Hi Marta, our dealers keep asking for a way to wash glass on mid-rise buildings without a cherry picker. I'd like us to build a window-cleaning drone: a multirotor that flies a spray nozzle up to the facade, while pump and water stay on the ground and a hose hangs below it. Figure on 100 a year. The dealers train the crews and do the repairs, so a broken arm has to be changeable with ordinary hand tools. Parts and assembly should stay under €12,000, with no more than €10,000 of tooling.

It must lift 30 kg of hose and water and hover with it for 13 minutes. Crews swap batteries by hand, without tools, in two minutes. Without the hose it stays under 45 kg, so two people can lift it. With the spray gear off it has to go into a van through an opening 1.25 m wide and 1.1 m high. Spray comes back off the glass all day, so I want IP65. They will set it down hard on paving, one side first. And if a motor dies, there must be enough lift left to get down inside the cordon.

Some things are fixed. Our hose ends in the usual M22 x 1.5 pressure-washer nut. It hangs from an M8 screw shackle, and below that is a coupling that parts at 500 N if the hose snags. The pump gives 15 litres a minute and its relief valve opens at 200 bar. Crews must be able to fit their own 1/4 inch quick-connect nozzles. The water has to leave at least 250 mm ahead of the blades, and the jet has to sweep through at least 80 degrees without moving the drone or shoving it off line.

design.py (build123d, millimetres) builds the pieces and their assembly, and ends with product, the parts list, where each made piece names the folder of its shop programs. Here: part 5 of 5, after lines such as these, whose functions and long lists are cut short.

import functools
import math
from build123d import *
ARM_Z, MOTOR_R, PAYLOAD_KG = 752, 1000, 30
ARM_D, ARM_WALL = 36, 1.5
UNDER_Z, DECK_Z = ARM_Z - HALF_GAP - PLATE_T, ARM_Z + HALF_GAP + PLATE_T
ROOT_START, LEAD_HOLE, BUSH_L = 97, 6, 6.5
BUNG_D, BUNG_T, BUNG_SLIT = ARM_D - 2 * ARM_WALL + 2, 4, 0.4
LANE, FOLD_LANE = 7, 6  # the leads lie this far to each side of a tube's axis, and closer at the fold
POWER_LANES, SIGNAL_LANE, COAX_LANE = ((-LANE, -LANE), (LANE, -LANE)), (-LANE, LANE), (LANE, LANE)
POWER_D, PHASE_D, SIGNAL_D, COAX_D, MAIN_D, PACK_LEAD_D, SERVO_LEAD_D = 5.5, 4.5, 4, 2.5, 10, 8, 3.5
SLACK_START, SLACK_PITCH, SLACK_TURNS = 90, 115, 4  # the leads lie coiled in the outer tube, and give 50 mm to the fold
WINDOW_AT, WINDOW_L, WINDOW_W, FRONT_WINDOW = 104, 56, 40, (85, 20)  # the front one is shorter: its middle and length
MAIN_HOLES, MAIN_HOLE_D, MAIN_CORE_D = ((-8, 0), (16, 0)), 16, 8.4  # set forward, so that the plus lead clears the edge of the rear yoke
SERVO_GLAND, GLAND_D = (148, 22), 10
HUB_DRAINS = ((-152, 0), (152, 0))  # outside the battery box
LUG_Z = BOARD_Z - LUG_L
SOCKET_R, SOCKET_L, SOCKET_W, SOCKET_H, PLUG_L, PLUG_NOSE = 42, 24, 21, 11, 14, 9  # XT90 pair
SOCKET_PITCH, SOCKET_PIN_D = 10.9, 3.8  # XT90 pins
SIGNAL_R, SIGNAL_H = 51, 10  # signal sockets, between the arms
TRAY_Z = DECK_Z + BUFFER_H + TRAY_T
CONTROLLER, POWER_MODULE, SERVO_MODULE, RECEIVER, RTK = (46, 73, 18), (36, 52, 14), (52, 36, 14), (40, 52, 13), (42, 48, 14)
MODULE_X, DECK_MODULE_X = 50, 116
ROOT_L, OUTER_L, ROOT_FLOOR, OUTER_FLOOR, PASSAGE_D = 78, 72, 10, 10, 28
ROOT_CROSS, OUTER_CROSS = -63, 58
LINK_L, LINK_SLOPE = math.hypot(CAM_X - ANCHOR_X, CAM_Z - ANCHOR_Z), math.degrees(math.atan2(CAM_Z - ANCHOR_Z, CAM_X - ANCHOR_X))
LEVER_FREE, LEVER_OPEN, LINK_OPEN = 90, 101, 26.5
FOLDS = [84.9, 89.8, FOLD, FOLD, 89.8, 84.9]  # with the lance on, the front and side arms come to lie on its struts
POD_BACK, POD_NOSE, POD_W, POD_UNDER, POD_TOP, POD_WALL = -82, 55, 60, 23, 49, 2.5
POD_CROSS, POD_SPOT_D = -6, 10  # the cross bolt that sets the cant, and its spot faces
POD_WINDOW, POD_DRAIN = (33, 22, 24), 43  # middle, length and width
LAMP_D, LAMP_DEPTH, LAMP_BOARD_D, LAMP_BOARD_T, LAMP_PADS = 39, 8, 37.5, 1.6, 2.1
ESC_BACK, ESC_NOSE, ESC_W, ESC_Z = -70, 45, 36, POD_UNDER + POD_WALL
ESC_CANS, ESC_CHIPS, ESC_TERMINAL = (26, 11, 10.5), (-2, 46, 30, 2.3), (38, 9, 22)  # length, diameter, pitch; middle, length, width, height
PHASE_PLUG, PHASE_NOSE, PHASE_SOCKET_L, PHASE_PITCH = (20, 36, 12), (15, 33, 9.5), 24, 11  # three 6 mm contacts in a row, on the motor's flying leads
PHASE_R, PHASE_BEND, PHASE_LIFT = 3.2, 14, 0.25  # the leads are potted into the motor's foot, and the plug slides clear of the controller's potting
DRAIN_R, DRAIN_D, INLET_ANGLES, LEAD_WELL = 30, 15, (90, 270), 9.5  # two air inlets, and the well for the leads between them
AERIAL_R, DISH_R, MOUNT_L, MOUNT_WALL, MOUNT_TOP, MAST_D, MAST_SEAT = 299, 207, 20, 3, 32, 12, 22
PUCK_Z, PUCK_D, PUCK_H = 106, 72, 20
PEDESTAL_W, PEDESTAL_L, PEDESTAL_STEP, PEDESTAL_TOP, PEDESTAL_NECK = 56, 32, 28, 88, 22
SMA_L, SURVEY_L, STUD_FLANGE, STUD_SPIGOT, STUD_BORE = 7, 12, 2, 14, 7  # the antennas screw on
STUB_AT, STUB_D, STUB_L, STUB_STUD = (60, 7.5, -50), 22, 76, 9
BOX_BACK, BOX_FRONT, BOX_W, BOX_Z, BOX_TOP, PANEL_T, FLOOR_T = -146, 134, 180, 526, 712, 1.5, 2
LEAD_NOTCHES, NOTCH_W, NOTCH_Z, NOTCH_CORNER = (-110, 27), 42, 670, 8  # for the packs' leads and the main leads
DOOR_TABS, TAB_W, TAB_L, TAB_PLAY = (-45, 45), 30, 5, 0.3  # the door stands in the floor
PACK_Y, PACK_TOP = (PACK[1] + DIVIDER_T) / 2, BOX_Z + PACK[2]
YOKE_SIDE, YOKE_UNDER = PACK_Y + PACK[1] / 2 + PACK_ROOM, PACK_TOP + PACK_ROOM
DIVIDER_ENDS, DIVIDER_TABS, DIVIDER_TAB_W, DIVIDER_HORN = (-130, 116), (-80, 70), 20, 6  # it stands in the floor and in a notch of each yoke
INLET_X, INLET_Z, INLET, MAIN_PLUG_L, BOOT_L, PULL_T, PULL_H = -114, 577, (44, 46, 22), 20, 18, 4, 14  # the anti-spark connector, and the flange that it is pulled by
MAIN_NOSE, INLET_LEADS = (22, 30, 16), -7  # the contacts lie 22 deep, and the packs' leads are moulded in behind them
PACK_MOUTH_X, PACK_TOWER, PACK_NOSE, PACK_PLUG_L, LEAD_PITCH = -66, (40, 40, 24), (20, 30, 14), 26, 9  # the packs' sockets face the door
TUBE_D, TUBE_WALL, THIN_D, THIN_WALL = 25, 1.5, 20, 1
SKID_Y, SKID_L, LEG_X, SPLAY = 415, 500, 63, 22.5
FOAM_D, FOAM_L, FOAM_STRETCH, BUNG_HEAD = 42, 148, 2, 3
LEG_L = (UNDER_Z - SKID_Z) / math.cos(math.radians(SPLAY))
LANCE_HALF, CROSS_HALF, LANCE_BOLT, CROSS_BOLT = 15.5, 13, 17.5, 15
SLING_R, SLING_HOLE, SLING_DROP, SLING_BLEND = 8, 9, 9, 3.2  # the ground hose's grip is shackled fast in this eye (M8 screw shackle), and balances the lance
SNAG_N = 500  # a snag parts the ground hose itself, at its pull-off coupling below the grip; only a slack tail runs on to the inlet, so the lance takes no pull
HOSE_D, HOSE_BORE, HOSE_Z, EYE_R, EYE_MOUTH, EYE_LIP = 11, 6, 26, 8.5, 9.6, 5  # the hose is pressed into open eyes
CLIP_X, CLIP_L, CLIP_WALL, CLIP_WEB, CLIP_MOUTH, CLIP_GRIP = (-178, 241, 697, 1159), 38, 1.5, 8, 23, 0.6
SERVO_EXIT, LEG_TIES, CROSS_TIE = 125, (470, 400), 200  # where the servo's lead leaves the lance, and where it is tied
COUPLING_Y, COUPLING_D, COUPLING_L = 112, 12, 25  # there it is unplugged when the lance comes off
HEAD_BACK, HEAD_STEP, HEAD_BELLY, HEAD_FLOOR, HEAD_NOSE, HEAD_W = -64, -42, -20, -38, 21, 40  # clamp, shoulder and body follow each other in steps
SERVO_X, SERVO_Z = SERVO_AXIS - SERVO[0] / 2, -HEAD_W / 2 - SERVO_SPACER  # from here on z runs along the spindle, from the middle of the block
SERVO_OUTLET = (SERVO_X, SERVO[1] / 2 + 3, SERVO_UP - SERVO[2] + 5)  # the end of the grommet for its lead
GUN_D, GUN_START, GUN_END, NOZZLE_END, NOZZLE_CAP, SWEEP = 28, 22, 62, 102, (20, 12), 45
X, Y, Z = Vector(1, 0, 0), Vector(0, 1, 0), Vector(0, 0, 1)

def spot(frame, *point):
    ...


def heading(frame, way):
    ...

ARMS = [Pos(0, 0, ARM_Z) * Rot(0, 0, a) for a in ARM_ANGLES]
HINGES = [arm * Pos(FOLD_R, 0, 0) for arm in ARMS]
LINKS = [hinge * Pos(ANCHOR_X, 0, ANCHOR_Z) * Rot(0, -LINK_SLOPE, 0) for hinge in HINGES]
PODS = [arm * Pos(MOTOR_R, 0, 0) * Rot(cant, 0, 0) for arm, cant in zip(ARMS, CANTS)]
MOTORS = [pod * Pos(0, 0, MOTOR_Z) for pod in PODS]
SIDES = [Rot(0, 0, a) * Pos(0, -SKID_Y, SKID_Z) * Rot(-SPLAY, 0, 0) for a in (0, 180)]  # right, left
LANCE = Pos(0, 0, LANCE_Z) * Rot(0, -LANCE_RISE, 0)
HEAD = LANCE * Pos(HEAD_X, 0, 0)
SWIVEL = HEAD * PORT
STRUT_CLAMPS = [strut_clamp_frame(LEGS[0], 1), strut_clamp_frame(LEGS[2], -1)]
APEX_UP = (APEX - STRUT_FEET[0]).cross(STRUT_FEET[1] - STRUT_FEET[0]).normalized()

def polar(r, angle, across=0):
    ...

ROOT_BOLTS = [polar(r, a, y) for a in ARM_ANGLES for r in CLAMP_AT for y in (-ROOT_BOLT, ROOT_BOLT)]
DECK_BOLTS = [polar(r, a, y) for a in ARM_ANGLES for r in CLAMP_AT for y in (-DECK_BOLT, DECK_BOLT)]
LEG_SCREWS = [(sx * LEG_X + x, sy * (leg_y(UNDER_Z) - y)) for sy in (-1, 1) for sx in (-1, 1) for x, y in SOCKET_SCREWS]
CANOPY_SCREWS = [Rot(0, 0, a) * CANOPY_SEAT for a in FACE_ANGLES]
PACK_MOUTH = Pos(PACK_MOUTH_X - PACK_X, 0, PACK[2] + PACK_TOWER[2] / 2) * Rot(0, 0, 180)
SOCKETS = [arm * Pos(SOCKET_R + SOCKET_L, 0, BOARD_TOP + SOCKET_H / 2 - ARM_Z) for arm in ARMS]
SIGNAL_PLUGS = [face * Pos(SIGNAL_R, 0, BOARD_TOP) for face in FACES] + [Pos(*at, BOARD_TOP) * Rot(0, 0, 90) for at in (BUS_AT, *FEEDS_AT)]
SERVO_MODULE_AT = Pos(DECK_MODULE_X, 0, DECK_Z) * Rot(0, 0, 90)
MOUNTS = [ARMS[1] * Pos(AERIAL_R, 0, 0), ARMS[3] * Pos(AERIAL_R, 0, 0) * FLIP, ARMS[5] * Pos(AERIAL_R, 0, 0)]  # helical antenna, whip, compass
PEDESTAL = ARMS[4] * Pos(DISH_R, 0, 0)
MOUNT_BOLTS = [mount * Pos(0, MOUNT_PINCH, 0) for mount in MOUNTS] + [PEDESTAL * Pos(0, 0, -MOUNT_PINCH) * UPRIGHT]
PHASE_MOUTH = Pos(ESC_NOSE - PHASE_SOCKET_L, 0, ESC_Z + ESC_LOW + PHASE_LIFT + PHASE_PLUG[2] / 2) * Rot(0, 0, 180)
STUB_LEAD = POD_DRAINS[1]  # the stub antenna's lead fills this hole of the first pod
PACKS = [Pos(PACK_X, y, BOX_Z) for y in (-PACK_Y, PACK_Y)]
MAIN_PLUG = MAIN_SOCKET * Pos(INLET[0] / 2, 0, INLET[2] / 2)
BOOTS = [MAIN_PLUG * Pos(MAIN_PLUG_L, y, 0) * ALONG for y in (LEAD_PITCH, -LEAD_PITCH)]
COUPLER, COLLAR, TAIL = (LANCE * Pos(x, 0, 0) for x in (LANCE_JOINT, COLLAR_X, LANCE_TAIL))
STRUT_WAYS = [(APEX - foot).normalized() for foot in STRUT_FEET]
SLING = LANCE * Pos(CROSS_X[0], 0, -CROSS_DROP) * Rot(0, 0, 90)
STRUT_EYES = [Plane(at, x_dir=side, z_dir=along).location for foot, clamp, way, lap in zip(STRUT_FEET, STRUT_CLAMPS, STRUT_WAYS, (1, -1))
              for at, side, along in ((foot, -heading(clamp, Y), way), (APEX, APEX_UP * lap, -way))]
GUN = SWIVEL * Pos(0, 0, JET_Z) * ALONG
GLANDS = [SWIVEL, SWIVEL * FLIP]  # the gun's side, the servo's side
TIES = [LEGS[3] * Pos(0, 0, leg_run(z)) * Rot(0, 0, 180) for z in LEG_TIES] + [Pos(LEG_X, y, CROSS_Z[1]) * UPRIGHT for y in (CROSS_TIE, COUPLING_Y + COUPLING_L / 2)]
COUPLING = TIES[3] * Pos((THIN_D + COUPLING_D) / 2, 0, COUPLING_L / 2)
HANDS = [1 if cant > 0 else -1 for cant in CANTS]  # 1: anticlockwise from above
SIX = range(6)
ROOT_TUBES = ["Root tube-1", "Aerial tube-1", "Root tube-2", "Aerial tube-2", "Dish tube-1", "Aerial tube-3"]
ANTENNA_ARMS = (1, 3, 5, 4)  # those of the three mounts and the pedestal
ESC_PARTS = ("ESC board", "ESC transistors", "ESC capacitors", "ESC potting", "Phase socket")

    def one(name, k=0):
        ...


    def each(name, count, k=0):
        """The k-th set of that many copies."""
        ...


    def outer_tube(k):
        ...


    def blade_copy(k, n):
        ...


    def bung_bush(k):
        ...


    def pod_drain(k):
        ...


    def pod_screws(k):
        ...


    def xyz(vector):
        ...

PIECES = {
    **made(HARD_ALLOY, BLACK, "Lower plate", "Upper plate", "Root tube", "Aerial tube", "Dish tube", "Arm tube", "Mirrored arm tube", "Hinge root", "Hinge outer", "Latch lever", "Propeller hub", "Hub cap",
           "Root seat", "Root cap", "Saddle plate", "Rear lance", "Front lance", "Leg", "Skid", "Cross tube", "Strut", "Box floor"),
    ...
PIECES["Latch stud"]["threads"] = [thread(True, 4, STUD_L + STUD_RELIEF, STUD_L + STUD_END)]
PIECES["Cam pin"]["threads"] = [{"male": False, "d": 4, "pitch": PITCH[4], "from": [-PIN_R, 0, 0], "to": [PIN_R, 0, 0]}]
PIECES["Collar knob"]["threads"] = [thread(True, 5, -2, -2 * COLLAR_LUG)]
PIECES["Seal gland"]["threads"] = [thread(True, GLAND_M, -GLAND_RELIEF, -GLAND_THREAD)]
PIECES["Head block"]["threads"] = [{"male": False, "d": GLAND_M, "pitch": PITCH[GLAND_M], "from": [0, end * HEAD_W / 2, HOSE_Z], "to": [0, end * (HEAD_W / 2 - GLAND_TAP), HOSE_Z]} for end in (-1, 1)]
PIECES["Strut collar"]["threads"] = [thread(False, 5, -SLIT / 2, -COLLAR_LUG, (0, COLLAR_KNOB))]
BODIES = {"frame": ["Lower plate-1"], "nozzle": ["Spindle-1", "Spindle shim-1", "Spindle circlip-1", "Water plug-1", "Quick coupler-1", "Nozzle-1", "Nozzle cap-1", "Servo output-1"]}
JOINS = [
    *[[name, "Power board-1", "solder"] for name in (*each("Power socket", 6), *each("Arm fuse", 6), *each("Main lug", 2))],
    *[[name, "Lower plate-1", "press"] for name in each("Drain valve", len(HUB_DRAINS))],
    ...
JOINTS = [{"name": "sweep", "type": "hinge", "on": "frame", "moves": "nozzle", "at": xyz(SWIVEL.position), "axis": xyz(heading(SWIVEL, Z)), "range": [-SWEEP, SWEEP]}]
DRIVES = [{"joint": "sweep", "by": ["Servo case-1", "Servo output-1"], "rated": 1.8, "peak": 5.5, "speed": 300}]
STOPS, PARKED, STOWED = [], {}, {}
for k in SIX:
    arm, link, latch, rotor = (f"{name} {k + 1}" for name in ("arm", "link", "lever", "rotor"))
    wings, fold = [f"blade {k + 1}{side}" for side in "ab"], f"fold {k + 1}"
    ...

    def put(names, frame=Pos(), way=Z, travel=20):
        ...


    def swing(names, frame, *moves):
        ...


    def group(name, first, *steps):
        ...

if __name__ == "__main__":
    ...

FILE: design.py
    def box_side_steps(n):
        inward = Y * (1 - 2 * n)
        socket = [put("Main socket-1", way=-Y), put(each("Main socket screw", 2), way=Y), put(each("Socket foot screw", 2), way=-Y), put(each("Socket foot nut", 2), way=Y),
                  put(each("Contact screw", 2)), put(each("Notch trim", 2), travel=50)] * (n == 0)
        return [group(f"box side {n + 1}", one("Box side", n), put(one("Side pad", n), way=inward), *socket),
                put(f"@box side {n + 1}", way=-inward), put(each("Side screw", 4, n), way=-inward)]

    def gear_steps(n):
        side, legs = SIDES[n], [2 * n + 1, 2 * n] if n == 0 else [2 * n, 2 * n + 1]
        steps = [put(one("Skid tee", m), side, X * end, SKID_L / 2) for m, end in zip(legs, (1, -1))]
        steps += [put(each("Leg", 2, n), side, Z, 40), put(each("Tee bolt", 4, n), side, -Y, 45), put(each("Tee nut", 4, n), side, Y)]
        steps += [put(one("Strut clamp", n), side, Z, LEG_L), put(one("Strut clamp screw", n), STRUT_CLAMPS[n], -Y)]
        for m in legs:
            steps += [*[put(one(name, m), side, Z, LEG_L) for name in ("Cross tee", "Brace clamp")], put(one("Leg socket", m), side, Z, 50),
                      put([one("Cross tee screw", m), one("Brace clamp screw", m), *each("Socket screw", 2, m)], side, -X)]
        steps += [put(one(name, 2 * n + m), side, X * end, travel) for name, travel in (("Skid sleeve", FOAM_L + 5), ("Skid plug", 20)) for m, end in enumerate((-1, 1))]
        steps += [put(each("Cross tube", 2), way=Y, travel=30)] * (n == 0)
        return [group(f"gear {n + 1}", one("Skid", n), *steps), put(f"@gear {n + 1}", way=Y * (2 * n - 1), travel=80)]

    def antenna_steps(k):
        """The seat of an antenna slides onto its root tube."""
        if k not in ANTENNA_ARMS:
            return []
        n = ANTENNA_ARMS.index(k)
        name, at = ("Dish pedestal-1", PEDESTAL) if n == len(MOUNTS) else (one("Antenna mount", n), MOUNTS[n])
        return [put(name, at, X, 200), put(one("Lead bush", n), at, Z, 80), put(one("Mount screw", n), MOUNT_BOLTS[n]), put(one("Mount nut", n), MOUNT_BOLTS[n], -Z)]

    def arm_steps(k):
        """Each arm is built on the bench. The controller's leads are drawn through it past the bonded sleeves, and get their XT90 plug afterwards.
        The motor's leads pass the lid before they get their plug, which goes in with motor and lid held above the pod."""
        at, pod_at, sleeves = HINGES[k], PODS[k], each("Bolt sleeve", 4, k)
        stub = [group("stub", "Antenna hanger-1", put("Stub antenna-1", pod_at, -Z), put("Stub nut-1", pod_at))] * (k == 0)
        hang = [put("Lead bush-5", pod_at, -Z), put("@stub", pod_at, -Y, 40), put(each("Hanger washer", 2), pod_at, -Y), put(each("Hanger screw", 2), pod_at, -Y, 25)] * (k == 0)
        return [
            group(f"latch {k + 1}", one("Latch lever", k), put(one("Cam pin", k), at, Y), put(one("Latch stud", k), LINKS[k], -X), put(one("Safety catch", k), at, -Z), put(one("Catch screw", k), at, -Z)),
            group(f"hinge {k + 1}", one("Hinge root", k), put(one("Hinge outer", k), at, X), put(each("Hinge shim", 2, k), at, -Z), put(one("Hinge pin", k), at, -Y, 45), put(one("Pin screw", k), at, Y),
                  put(one("Lead guide", k), at, X, ROOT_L + 2), put(one("Fold seal", k), at, -X, ROOT_L + 2),
                  put(one("Anchor pin", k), at, Y, 30), swing(f"@latch {k + 1}", at, heading(Rot(0, -LINK_SLOPE, 0), X * 2), Z * 50), put(one("Link screw", k), LINKS[k], -X)),
            group(f"pod {k + 1}", one("Motor pod", k), put([one(part, k) for part in ESC_PARTS], pod_at, Z, 30), *[put(name, pod_at, -Z) for name in pod_drain(k)],
                  swing(one("Phase plug", k), pod_at, X * -(PHASE_NOSE[0] + 1), Z * 20),
                  put(one("Lamp board", k), pod_at, X), put(one("Lamp lens", k), pod_at, X), put(one("Pod lid", k), pod_at), put(each("Lid screw", 2, k), pod_at),
                  put([one("Motor base", k), one("Motor bell", k)], pod_at), put(each("Motor screw", 4, k), pod_at, -Z, 40)),
            *stub,
            group(f"outer tube {k + 1}", outer_tube(k), put(sleeves[2], at, -Y, 40), put(sleeves[3], pod_at, -Y, 40)),
            group(f"boom {k + 1}", ROOT_TUBES[k], put(sleeves[0], at, Z, 40), put(sleeves[1], at, -Y, 40), *antenna_steps(k),
                  put(f"@hinge {k + 1}", at, X, ROOT_L), put(f"@outer tube {k + 1}", at, X, 100), put(f"@pod {k + 1}", pod_at, X, 120),
                  *[put(each("Hinge washer", 4, k)[n::2], at, way) for n, way in enumerate((-Y, Y))], put(each("Hinge bolt", 2, k), at, -Y, 55), put(each("Hinge nut", 2, k), at, Y), put(each("Hinge screw", 2, k), at, -Y),
                  put(one("Pod bolt", k), pod_at, -Y, 55), put(one("Pod nut", k), pod_at, Y), *hang, put(pod_screws(k), pod_at, -Y),
                  put(one("Arm cuff", k), at, -X, 90), put(one("Cable bung", k), at, -X), put(bung_bush(k), at, -X)),
            put(f"@boom {k + 1}", travel=60), put(each("Root cap", 2, k), travel=30), put(one("Root bolt", k), travel=65), put(each("Root screw", 4, k), travel=40), put(one("Root nut", k), way=-Z),
            put(one("Power plug", k), at, X, 12),
        ]

    def propeller_steps(k):
        at, washers = PODS[k], each("Blade washer", 4, k)
        stack = (washers[::2], [blade_copy(k, 0), blade_copy(k, 1)], washers[1::2], one("Hub cap", k), each("Blade spring", 2, k), each("Blade bolt", 2, k))
        return [group(f"propeller {k + 1}", one("Propeller hub", k), *[put(names, at, Z, 35) for names in stack], put(each("Blade nut", 2, k), at, -Z)),
                put(f"@propeller {k + 1}", at, Z, 30), put(each("Hub screw", 4, k), at, Z, 35)]

    def strut_steps(n):
        way = APEX_UP * -1 - heading(STRUT_CLAMPS[n], Y)
        return [group(f"strut {n + 1}", one("Strut", n), *[put(one("Strut eye", 2 * n + m), STRUT_EYES[2 * n + m], -Z, 35) for m in range(2)]),
                swing(f"@strut {n + 1}", Pos(), way * 12, APEX_UP * -8, STRUT_WAYS[n] * 1050), put(one("Foot screw", n), STRUT_CLAMPS[n], -Y)]

    ORDER = [
        {"put": ["Lower plate-1"]}, put([*each("Main grommet", 2), "Servo grommet-1", *each("Drain valve", len(HUB_DRAINS))]),
        group("power board", "Power board-1", put(each("Power socket", 6) + each("Arm fuse", 6) + each("Signal plug", len(SIGNAL_PLUGS))), put(each("Main lug", 2), way=-Z)),
        put(each("Board spacer", 3)), put("@power board"), put(each("Board screw", 3), travel=25), put(each("Board nut", 3), way=-Z),
        put(each("Box post", 4), way=-Z), put(each("Box screw", 4)), put(each("Root seat", 12)), put(each("Seat screw", len(ROOT_BOLTS)), way=-Z),
        *[group(f"yoke {n + 1}", one("Pack yoke", n), *[put(one("Yoke trim", 2 * n + m), way=(0, side, -1)) for m, side in enumerate((-1, 1))]) for n in range(2)],
        *box_side_steps(0), put("@yoke 1", way=Y), put("@yoke 2", way=Y), *box_side_steps(1),
        group("box front", "Box end-1", put(each("Front pad", 2), way=-X)), put("@box front", way=X, travel=25), put(each("Front screw", 4), way=X),
        *gear_steps(0), *gear_steps(1), put(each("Leg screw", len(LEG_SCREWS))),
        *[step for k in SIX for step in arm_steps(k)], put(each("Rim gasket", 6)),
        group("deck", "Upper plate-1", put(each("Canopy post", 6), way=-Z), put(each("Post screw", 6)),
              *[put([one("Buffer rubber", n), *each("Buffer plate", 2, n)]) for n in range(4)], put(each("Buffer screw", 4), way=-Z)),
        put("@deck", travel=30), put(each("Deck screw", len(DECK_BOLTS))),
        group("floor", "Box floor-1", put("Pack divider-1")), swing("@floor", Pos(), Z * (BOX_Z - YOKE_UNDER - DIVIDER_HORN - 1), X * -320), put(each("Floor screw", 4) + each("Brace screw", 4), way=-Z),
        put("Avionics tray-1"), put(each("Tray screw", 4)), put(["Flight controller-1", "Power module-1", "Radio receiver-1", "RTK receiver-1", "Servo module-1"]),
        put("Canopy-1", travel=120), *[put(one("Canopy screw", k), CANOPY_SCREWS[k]) for k in SIX],
        put(["Dish stud-1", "Antenna socket-1", "Compass mast-1"]), put(["Dish antenna-1", "Helical antenna-1", "Compass puck-1"]), put("Antenna socket-2", way=-Z), put("Whip antenna-1", way=-Z),
        put("Cross seat-5", LANCE), put("Sling eye-1", LANCE, -Z), put(each("Sling screw", 2), LANCE, -Z, 30),
        group("saddle", "Saddle plate-1", put(each("Cross seat", 4), LANCE, -Z), put(each("Saddle screw", 8), LANCE), put(each("Lance seat", 2), LANCE), put(each("Lance seat screw", 4), LANCE, -Z)),
        swing("@saddle", LANCE, Z * 30, X * 250), put(each("Cross cap", 4), LANCE, -Z), put(each("Cross cap screw", 8), LANCE, -Z, 25),
        group("spindle", "Spindle-1", put("Water plug-1", SWIVEL), put("Quick coupler-1", HEAD, X)),
        *[group(f"gland {n + 1}", one("Seal gland", n), put(one("Spindle bush", n), at)) for n, at in enumerate(GLANDS)],
        group("head", "Head block-1", *[put(name, at) for n, at in enumerate(GLANDS) for name in (one("Spindle seal", n), f"@gland {n + 1}")],
              put("@spindle", SWIVEL, Z, 55), put("Spindle shim-1", SWIVEL, -Z), put("Spindle circlip-1", SWIVEL, -Z), put(each("Servo spacer", 4), SWIVEL, -Z), put(["Servo case-1", "Servo output-1"], SWIVEL, -Z), put(each("Servo screw", 4), SWIVEL, -Z, 55),
              put("Servo cover-1", SWIVEL, -Z, 50), put(each("Cover screw", 2), SWIVEL, -Z, 55), put(["Nozzle-1", "Nozzle cap-1"], HEAD, X, 25)),
        group("inlet", "Inlet block-1", put("Inlet nipple-1", LANCE, -X)),
        group("hose", "Hose-1", put("Hose fitting-1", LANCE, -X, 25), put("Hose fitting-2", LANCE, X, 25)),
        group("lance", "Lance coupler-1", put("Front lance-1", LANCE, X, 60), put("Rear lance-1", LANCE, -X, 60), put("Strut collar-1", LANCE, X, 650), put("Collar knob-1", LANCE),
              put(each("Hose clip", len(CLIP_X)) + each("Lance cap", 2), LANCE, Z, 30), put("@hose", LANCE, Z, 30), put("@head", LANCE, X, 40), put("@inlet", LANCE, -X, 70),
              put(each("Lance screw", 3), LANCE, -Y), put("Lance screw-4", LANCE, -Z), put("Tail plug-1", LANCE, -X)),
        swing("@lance", LANCE, Z * 35, X * 750), put(each("Lance cap screw", 4), LANCE, Z, 30), put("Lance bush-1", LANCE, -Z),
        put("Servo coupling-1", way=X), {"put": [*each("Leg tie", 2), "Cross tie-1", "Coupling tie-1"], "in_place": "tied"}, put("Servo plug-1", COUPLING, Z, 12),
        *strut_steps(0), *strut_steps(1), put("Wing screw-1", way=-APEX_UP, travel=25),
        *[step for n in range(2) for step in (put(one("Battery pack", n), way=-X, travel=280), put(one("Pack plug", n), way=-X, travel=PACK_NOSE[0] + 2))],
        group("door", "Box door-1", put(each("Door pad", 2), way=X)), swing("@door", Pos(), Z * (TAB_L + 1), X * -20), put(each("Door screw", 2), way=-X),
        *[step for k in SIX for step in propeller_steps(k)],
        put(["Main plug-1", "Plus boot-1", "Minus boot-1"], way=X, travel=MAIN_NOSE[0] + 2),
    ]

    # ---- cables
    def at(frame, point, way, body="frame"):
        return [body, xyz(spot(frame, *point)), xyz(heading(frame, Vector(way).normalized()))]

    def cable(d, colour, *through):
        return {"d": d, "finish": f"{colour} rubber", "through": list(through)}

    def back(*through):
        return [[body, point, [-v for v in way]] for body, point, way in through[::-1]]

    def through_arm(k, lane):
        """From the bung over the fold, and through the coil of slack."""
        coil = [HINGES[k] * Pos(SLACK_START + SLACK_PITCH * n / 4, 0, 0) * Rot(90 * n, 0, 0) for n in range(4 * SLACK_TURNS + 1)]
        winding, close = (SLACK_PITCH / math.tau, -lane[1], lane[0]), [v * FOLD_LANE / LANE for v in lane]
        return [at(ARMS[k], (ROOT_START - 4, *lane), X), at(ARMS[k], (ROOT_START + BUNG_T + 4, *lane), X), at(HINGES[k], (ROOT_CROSS, *lane), X), at(HINGES[k], (-ROOT_FLOOR - 18, *close), X),
                at(HINGES[k], (OUTER_FLOOR + 20, *close), X, f"arm {k + 1}"), at(HINGES[k], (OUTER_CROSS, *lane), X, f"arm {k + 1}"),
                *[at(turn, (0, *lane), winding if 0 < n < len(coil) - 1 else X, f"arm {k + 1}") for n, turn in enumerate(coil)]]

    def from_root(k, r, d, side=1):
        """From the hole under an antenna, inward through the bung."""
        return [at(ARMS[k], (r, 0, side * (ARM_D / 2 + 2)), -Z * side), at(ARMS[k], (r, 0, side * 12), -Z * side), at(ARMS[k], (r - 4 * d - 4, 0, side * (11 - 3 * d)), -X),
                at(ARMS[k], (ROOT_START + BUNG_T + 10, *COAX_LANE), -X), at(ARMS[k], (ROOT_START - 4, *COAX_LANE), -X)]

    WORLD = Pos()
    TERMINAL = (ESC_TERMINAL[0], ESC_Z)
    CABLES = []
    for k in SIX:
        arm, pod_at = f"arm {k + 1}", PODS[k]
        for lane, colour in zip(POWER_LANES, ("red", "black")):
            bend = 3 * POWER_D
            CABLES.append(cable(POWER_D, colour, at(SOCKETS[k], (PLUG_L, math.copysign(SOCKET_PITCH / 2, lane[0]), 0), X), *through_arm(k, lane), at(pod_at, (TERMINAL[0] - bend, *lane), X, arm),
                                at(pod_at, (TERMINAL[0], lane[0], lane[1] + bend), Z, arm), at(pod_at, (TERMINAL[0], lane[0], TERMINAL[1]), Z, arm)))
        CABLES.append(cable(SIGNAL_D, "grey", at(SIGNAL_PLUGS[k], (0, 0, SIGNAL_H), Z), at(ARMS[k], (56, -20, LANE + 2), (12, 5, 0)), *through_arm(k, SIGNAL_LANE),
                            at(pod_at, (TERMINAL[0] - 12, 0, SIGNAL_LANE[1]), X, arm), at(pod_at, (TERMINAL[0], 0, SIGNAL_LANE[1] + 12), Z, arm), at(pod_at, (TERMINAL[0], 0, TERMINAL[1]), Z, arm)))
        for pole, colour in ((0, "blue"), (1, "yellow"), (-1, "black")):
            foot, end = Vector(*polar(PHASE_R, 120 * pole), PHASE_MOUTH.position.Z) - X * DRAIN_R, spot(PHASE_MOUTH, PHASE_PLUG[0], -pole * PHASE_PITCH, 0)
            slant = (end - X * PHASE_D - foot).normalized()
            CABLES.append(cable(PHASE_D, colour, at(MOTORS[k], (foot.X, foot.Y, LEAD_WELL), -Z, arm), at(pod_at, tuple(foot + Z * PHASE_BEND), -Z, arm),
                                at(pod_at, tuple(foot + slant * PHASE_BEND), slant, arm), at(pod_at, tuple(end), X, arm)))
        CABLES += [cable(1.3, colour, at(pod_at, (TERMINAL[0] + 3.5, y, TERMINAL[1]), -Z, arm), at(pod_at, (TERMINAL[0] + 3.5, y, 5.5), -Z, arm), at(pod_at, (POD_NOSE - LAMP_DEPTH, y, 0), X, arm))
                   for y, colour in ((-LAMP_PADS, "red"), (LAMP_PADS, "black"))]
    for boot_at, (x, _), colour, lane in zip(BOOTS, MAIN_HOLES, ("red", "black"), (-1, 1)):
        rise, wall, bend = LEAD_NOTCHES[1] + lane * LEAD_PITCH, boot_at.position.Y, 3 * MAIN_D
        slant = Vector(x - rise, 60).normalized()
        CABLES.append(cable(MAIN_D, "black", at(boot_at, (0, 0, 0), Z), at(boot_at, (0, 0, BOOT_L + 4), Z), at(WORLD, (rise, wall, LUG_Z - 2 * bend - 4), Z), at(WORLD, (rise, wall + bend + 4, LUG_Z - bend), Y),
                            at(WORLD, tuple(Vector(x, 0, LUG_Z - bend) - slant * bend), slant), at(WORLD, (x, 0, LUG_Z), Z)))
    for n, pack_at in enumerate(PACKS):  # the far pack's leads cross over those of the near one
        for side in (0, 1):
            start, bend, fall = spot(pack_at * PACK_MOUTH, PACK_PLUG_L, LEAD_PITCH * (1 - 2 * side), 0), 3 * PACK_LEAD_D + side * LEAD_PITCH, 3 * PACK_LEAD_D + n * LEAD_PITCH
            x, y, z = start.X - bend, MAIN_PLUG.position.Y + LEAD_PITCH * (0.5 - n), start.Z + n * LEAD_PITCH
            over = [at(WORLD, (x, LEAD_PITCH - PACK_Y, z), -Y)] * n
            CABLES.append(cable(PACK_LEAD_D, "black", at(WORLD, tuple(start), -X), at(WORLD, (x, start.Y - bend, start.Z), -Y), *over, at(WORLD, (x, y + fall, z), -Y), at(WORLD, (x, y, z - fall), -Z),
                                at(WORLD, (INLET_X + INLET_LEADS - side * LEAD_PITCH, y, INLET_Z + INLET[1] / 2), -Z)))

    def port(size, x, base, side, along=0):
        """Into the socket strip of a module."""
        return at(WORLD, (x + along, side * (size[1] / 2 - 2), base + size[2] / 2), -Y * side)

    controller_port, power_port = functools.partial(port, CONTROLLER, 0, TRAY_Z), functools.partial(port, POWER_MODULE, MODULE_X, TRAY_Z)
    receiver_port, rtk_port = functools.partial(port, RECEIVER, -MODULE_X, TRAY_Z), functools.partial(port, RTK, -DECK_MODULE_X, DECK_Z)
    servo_port = lambda y: at(SERVO_MODULE_AT, (y, SERVO_MODULE[1] / 2 - 2, SERVO_MODULE[2] / 2), -Y)
    window = lambda angle, r, across, way=Z: at(Rot(0, 0, angle), (r, across, DECK_Z - 1), way)
    CABLES += [
        cable(SIGNAL_D, "grey", at(SIGNAL_PLUGS[6], (0, 0, SIGNAL_H), Z), at(WORLD, (0, 44, 770), (0, 1, 0.5)), at(WORLD, (0, 62, 790), Z), at(WORLD, (0, 48, 804), -Y), controller_port(1)),
        cable(SIGNAL_D, "red", at(SIGNAL_PLUGS[7], (0, 0, SIGNAL_H), Z), at(WORLD, (2, -46, 770), (0.7, -1, 0.5)), at(WORLD, (24, -62, 788), (0.7, 0, 1)), at(WORLD, (MODULE_X, -44, 802), Y), power_port(-1)),
        cable(SIGNAL_D, "red", at(SIGNAL_PLUGS[8], (0, 0, SIGNAL_H), Z), at(WORLD, (28, -19, 766), (1, 0.4, 0)), at(WORLD, (68, -2, 766), X), at(WORLD, (FRONT_WINDOW[0], 0, DECK_Z - 1), (1, 0, 1.2)), servo_port(0)),
        cable(3, "grey", *back(controller_port(-1, 13)), at(WORLD, (40, -52, 814), X), at(WORLD, (80, -30, 800), (0.3, 0.7, -0.65)), servo_port(-14)),
        *[lead for d, colour in ((-2.2, "red"), (0, "black"), (2.2, "grey")) for lead in (
            cable(2, colour, *back(power_port(1, d)), at(WORLD, (30, 54 + d, 803), -X), controller_port(1, 11 - d)),
            cable(2, colour, *back(receiver_port(1, 8 - d)), at(WORLD, (-27, 54 + d, 803), X), controller_port(1, d - 11)),
            cable(2, colour, *back(rtk_port(-1, 8 - d)), at(WORLD, (-90, -50 - d, 796), (1, -0.4, 0.3)), at(WORLD, (-32, -58 - d, 804), X), controller_port(-1, d - 12)))],
        cable(COAX_D, "black", at(PEDESTAL, (0, 0, PEDESTAL_TOP + STUD_FLANGE + SURVEY_L + 1), -Z), *from_root(4, DISH_R, COAX_D), at(ARMS[4], (78, -12, 12), (-0.3, -1, 0)), window(240, 92, 8, (0.5, -0.5, 1)), at(WORLD, (-96, -60, 788), (-1, 0.3, 0)), rtk_port(-1, -6)),
        cable(COAX_D, "black", at(MOUNTS[0], (0, 0, MAST_SEAT), -Z), *from_root(1, AERIAL_R, COAX_D)[1:], at(ARMS[1], (80, 20, 12), (-0.3, 1, 0)), window(120, 92, -2, (0.5, 0.5, 1)), at(WORLD, (-96, 60, 788), (-1, -0.3, 0)), rtk_port(1, -6)),
        cable(COAX_D, "black", at(MOUNTS[1], (0, 0, MAST_SEAT), -Z), *from_root(3, AERIAL_R, COAX_D, -1)[1:], at(ARMS[3], (80, 20, 12), (-0.3, 1, 0)), window(240, 84, -8, (-0.3, 0.3, 1)), at(WORLD, (-44, -50, 801), (0, 1, 0.2)), receiver_port(-1, 6)),
        cable(COAX_D, "black", at(MOUNTS[2], (0, 0, PUCK_Z + 8), -Z), *from_root(5, AERIAL_R, COAX_D), at(ARMS[5], (78, -10, 12), (-0.5, -1, 0)), window(300, 86, 0, (-0.1, -0.5, 1)), at(WORLD, (12, -66, 802), (-0.5, 0.7, 0.4)), controller_port(-1, 2)),
        cable(COAX_D, "black", *back(receiver_port(1, -8)), at(WORLD, (-44, 62, 798), (1, 0.6, -0.2)), at(WORLD, (16, 76, 790), (1, 0.1, -0.2)), window(60, 88, 0, (0, -0.6, -1)), at(ARMS[0], (78, 18, 12), (0.3, -1, 0)), *through_arm(0, COAX_LANE),
              *[at(PODS[0], point, way, "arm 1") for point, way in (((POD_CROSS, *COAX_LANE), X), ((POD_DRAIN - 9, 0, -5), (9, STUB_LEAD[1], 0)), ((*STUB_LEAD, -14), -Z), ((*STUB_LEAD, -MAST_SEAT), -Z), ((*STUB_AT[:2], STUB_AT[2] + STUB_STUD), -Z))]),
        cable(SERVO_LEAD_D, "black", *back(servo_port(12)), at(WORLD, (FRONT_WINDOW[0] + 1, 12, DECK_Z - 7), -Z), at(WORLD, (104, 14, 755), (1, 0.2, -0.1)),
              at(WORLD, (*SERVO_GLAND, UNDER_Z + 10), -Z), at(WORLD, (*SERVO_GLAND, UNDER_Z - 5), -Z), at(WORLD, (162, 46, 684), (0, 0.5, -1)), at(WORLD, (132, 110, 580), (-0.4, 0.7, -1)),
              *[at(tie, ((TUBE_D + SERVO_LEAD_D) / 2, 0, 0), -Z) for tie in TIES[:2]], at(TIES[2], (30, 8, -50), (0, -0.6, 1)), at(TIES[2], ((THIN_D + SERVO_LEAD_D) / 2, 0, 0), Z), at(COUPLING, (0, 0, -COUPLING_L), Z)),
        cable(SERVO_LEAD_D, "black", at(COUPLING, (0, 0, COUPLING_L), Z), at(LANCE, (SERVO_EXIT - 8, 22, -44), (0.3, -1, 0)), at(LANCE, (SERVO_EXIT, 0, -24), Z), at(LANCE, (SERVO_EXIT, 0, -8), Z),
              at(LANCE, (SERVO_EXIT + 14, 0, 5), X), at(LANCE, (SERVO_EXIT + 100, 0, 0), X),
              *[at(HEAD, point, way) for point, way in (((HEAD_FLOOR, 0, 2), X), ((HEAD_BELLY - 2, 0, 2), X), ((SERVO_OUTLET[0], -12, 2), -Y), ((SERVO_OUTLET[0], -47, 2), -Y))], at(SWIVEL * Pos(0, 0, SERVO_Z), SERVO_OUTLET, -Y)),
    ]

    def spin(turns, nozzle_at, seconds):
        return {"move": {"sweep": nozzle_at, **{f"rotor {k + 1}": PARKED[f"rotor {k + 1}"] + 360 * turns * HANDS[k] for k in SIX}}, "seconds": seconds, "steady": True}

    HOOK = xyz(spot(SLING, 0, 0, -CROSS_HALF - SLING_DROP))

    product = {
        "name": "Window-cleaning hexacopter",
        "yearly": 100,
        "pieces": PIECES,
        "bodies": BODIES,
        "joins": JOINS,
        "joints": JOINTS,
        "stops": STOPS,
        "drives": DRIVES,
        "tools": [{"on": "Sling eye-1", "at": HOOK, "payload_kg": PAYLOAD_KG}],
        "balances": True,
        "carries": [{"on": ["Sling eye-1"], "newtons": 10 * PAYLOAD_KG}],
        # Rails
        #   51.8 V, 203 A in hover at full load, 280 A at rated torque and 480 A at most, for seconds: two packs in parallel (150 A each, 250 A for 30 s), pack plugs (240 A each, of 400), pack leads (16 mm2),
        #     main socket and plug (480 A of 600), main leads (35 mm2), crimped pins soldered into the power board.
        #     Pulling the main plug cuts every drive; the pilot's disarm switch stops the motors through the flight controller.
        #   51.8 V, 34 A in hover and 75 A at full thrust, six times: power board with a 100 A fuse, XT90 pair, two 10 AWG leads in the arm, speed controller.
        #     The controller draws 80 A at most: its 105 A of phase current give the peak torque while the rotor speeds up, not at top speed.
        #   51.8 V, twice, each with its own fuse, plug and red lead: power board to the power module (2 A) and to the servo module (3.15 A).
        #   5 V, 3 A: power module, red and black wires, flight controller, and through its ports the radio receiver, RTK receiver and compass.
        #   5 V, 3 A, standby: servo module, grey lead, second supply input of the flight controller.
        #   8.4 V, 10 A: servo module, servo lead (0.5 mm2), coupling on the cross tube, nozzle servo (2.3 A at rated torque, 7 A stalled).
        #   12 V, 0.3 A, six times: speed controller, two lamp wires, lamp board.
        # Loads and sensors
        #   rotor motors: phase socket and plug (58 A at rated torque, of 80) and three 6 mm2 flying leads from their speed controllers, which sense the rotor's angle from them; no brakes or encoders.
        #     Their commands go by CAN at 500 kbit/s from the flight controller: bus lead, terminated line on the power board, a signal lead in each arm.
        #   nozzle servo, with its own driver and potentiometer: its command goes by the grey lead to the servo module, and on in the servo lead, down a leg and inside the lance.
        #   radio and RTK receivers: serial data both ways in the grey two-core wire beside each red and black pair; that of the power module tells the packs' voltage.
        #   dish and helical antennas: coax to the RTK receiver; whip and stub antennas: coax to the radio receiver; compass: its lead to the flight controller.
        #     Their 4 mm MMCX plugs pass the 6 mm holes, and the slit sleeves go on afterwards.
        #   Signal, bus, feed, data, compass and servo leads have several cores in one sheath
        "cables": CABLES,
        "order": ORDER,
        "show": [
            {"light": True, "seconds": 0.2}, spin(2, SWEEP, 0.9), spin(6, -SWEEP, 1.6), spin(8, 0, 0.9),
            {"move": {**STOWED, **{f"lever {k + 1}": LEVER_FREE for k in SIX}}, "seconds": 0.8},
            {"move": {f"link {k + 1}": LINK_OPEN for k in SIX}, "seconds": 0.4},
            {"move": {f"fold {k + 1}": FOLDS[k] for k in SIX}, "seconds": 1.4},
        ],
        "spec": {
            "grams": 41300,
            "volts": 51.8, "watts": 10500, "ip": 65, "run_hours": 0.2,  # 85 % of 2.5 kWh, in hover at full load
            "loads": [{"on": "Sling eye-1", "newtons": SNAG_N, "way": [0, 0, -1], "at": HOOK}],
            "mates": [["Inlet block-1", "M14x1.5"]],  # the ground hose screws onto the M22 x 1.5 of the nipple in this port
            "flows": [{"of": "water", "bar": 200, "in": xyz(spot(TAIL, -12, 0, HOSE_Z)), "out": xyz(spot(GUN, 0, 0, NOZZLE_END - 4.5)), "bore": 1.2}],
        },
    }
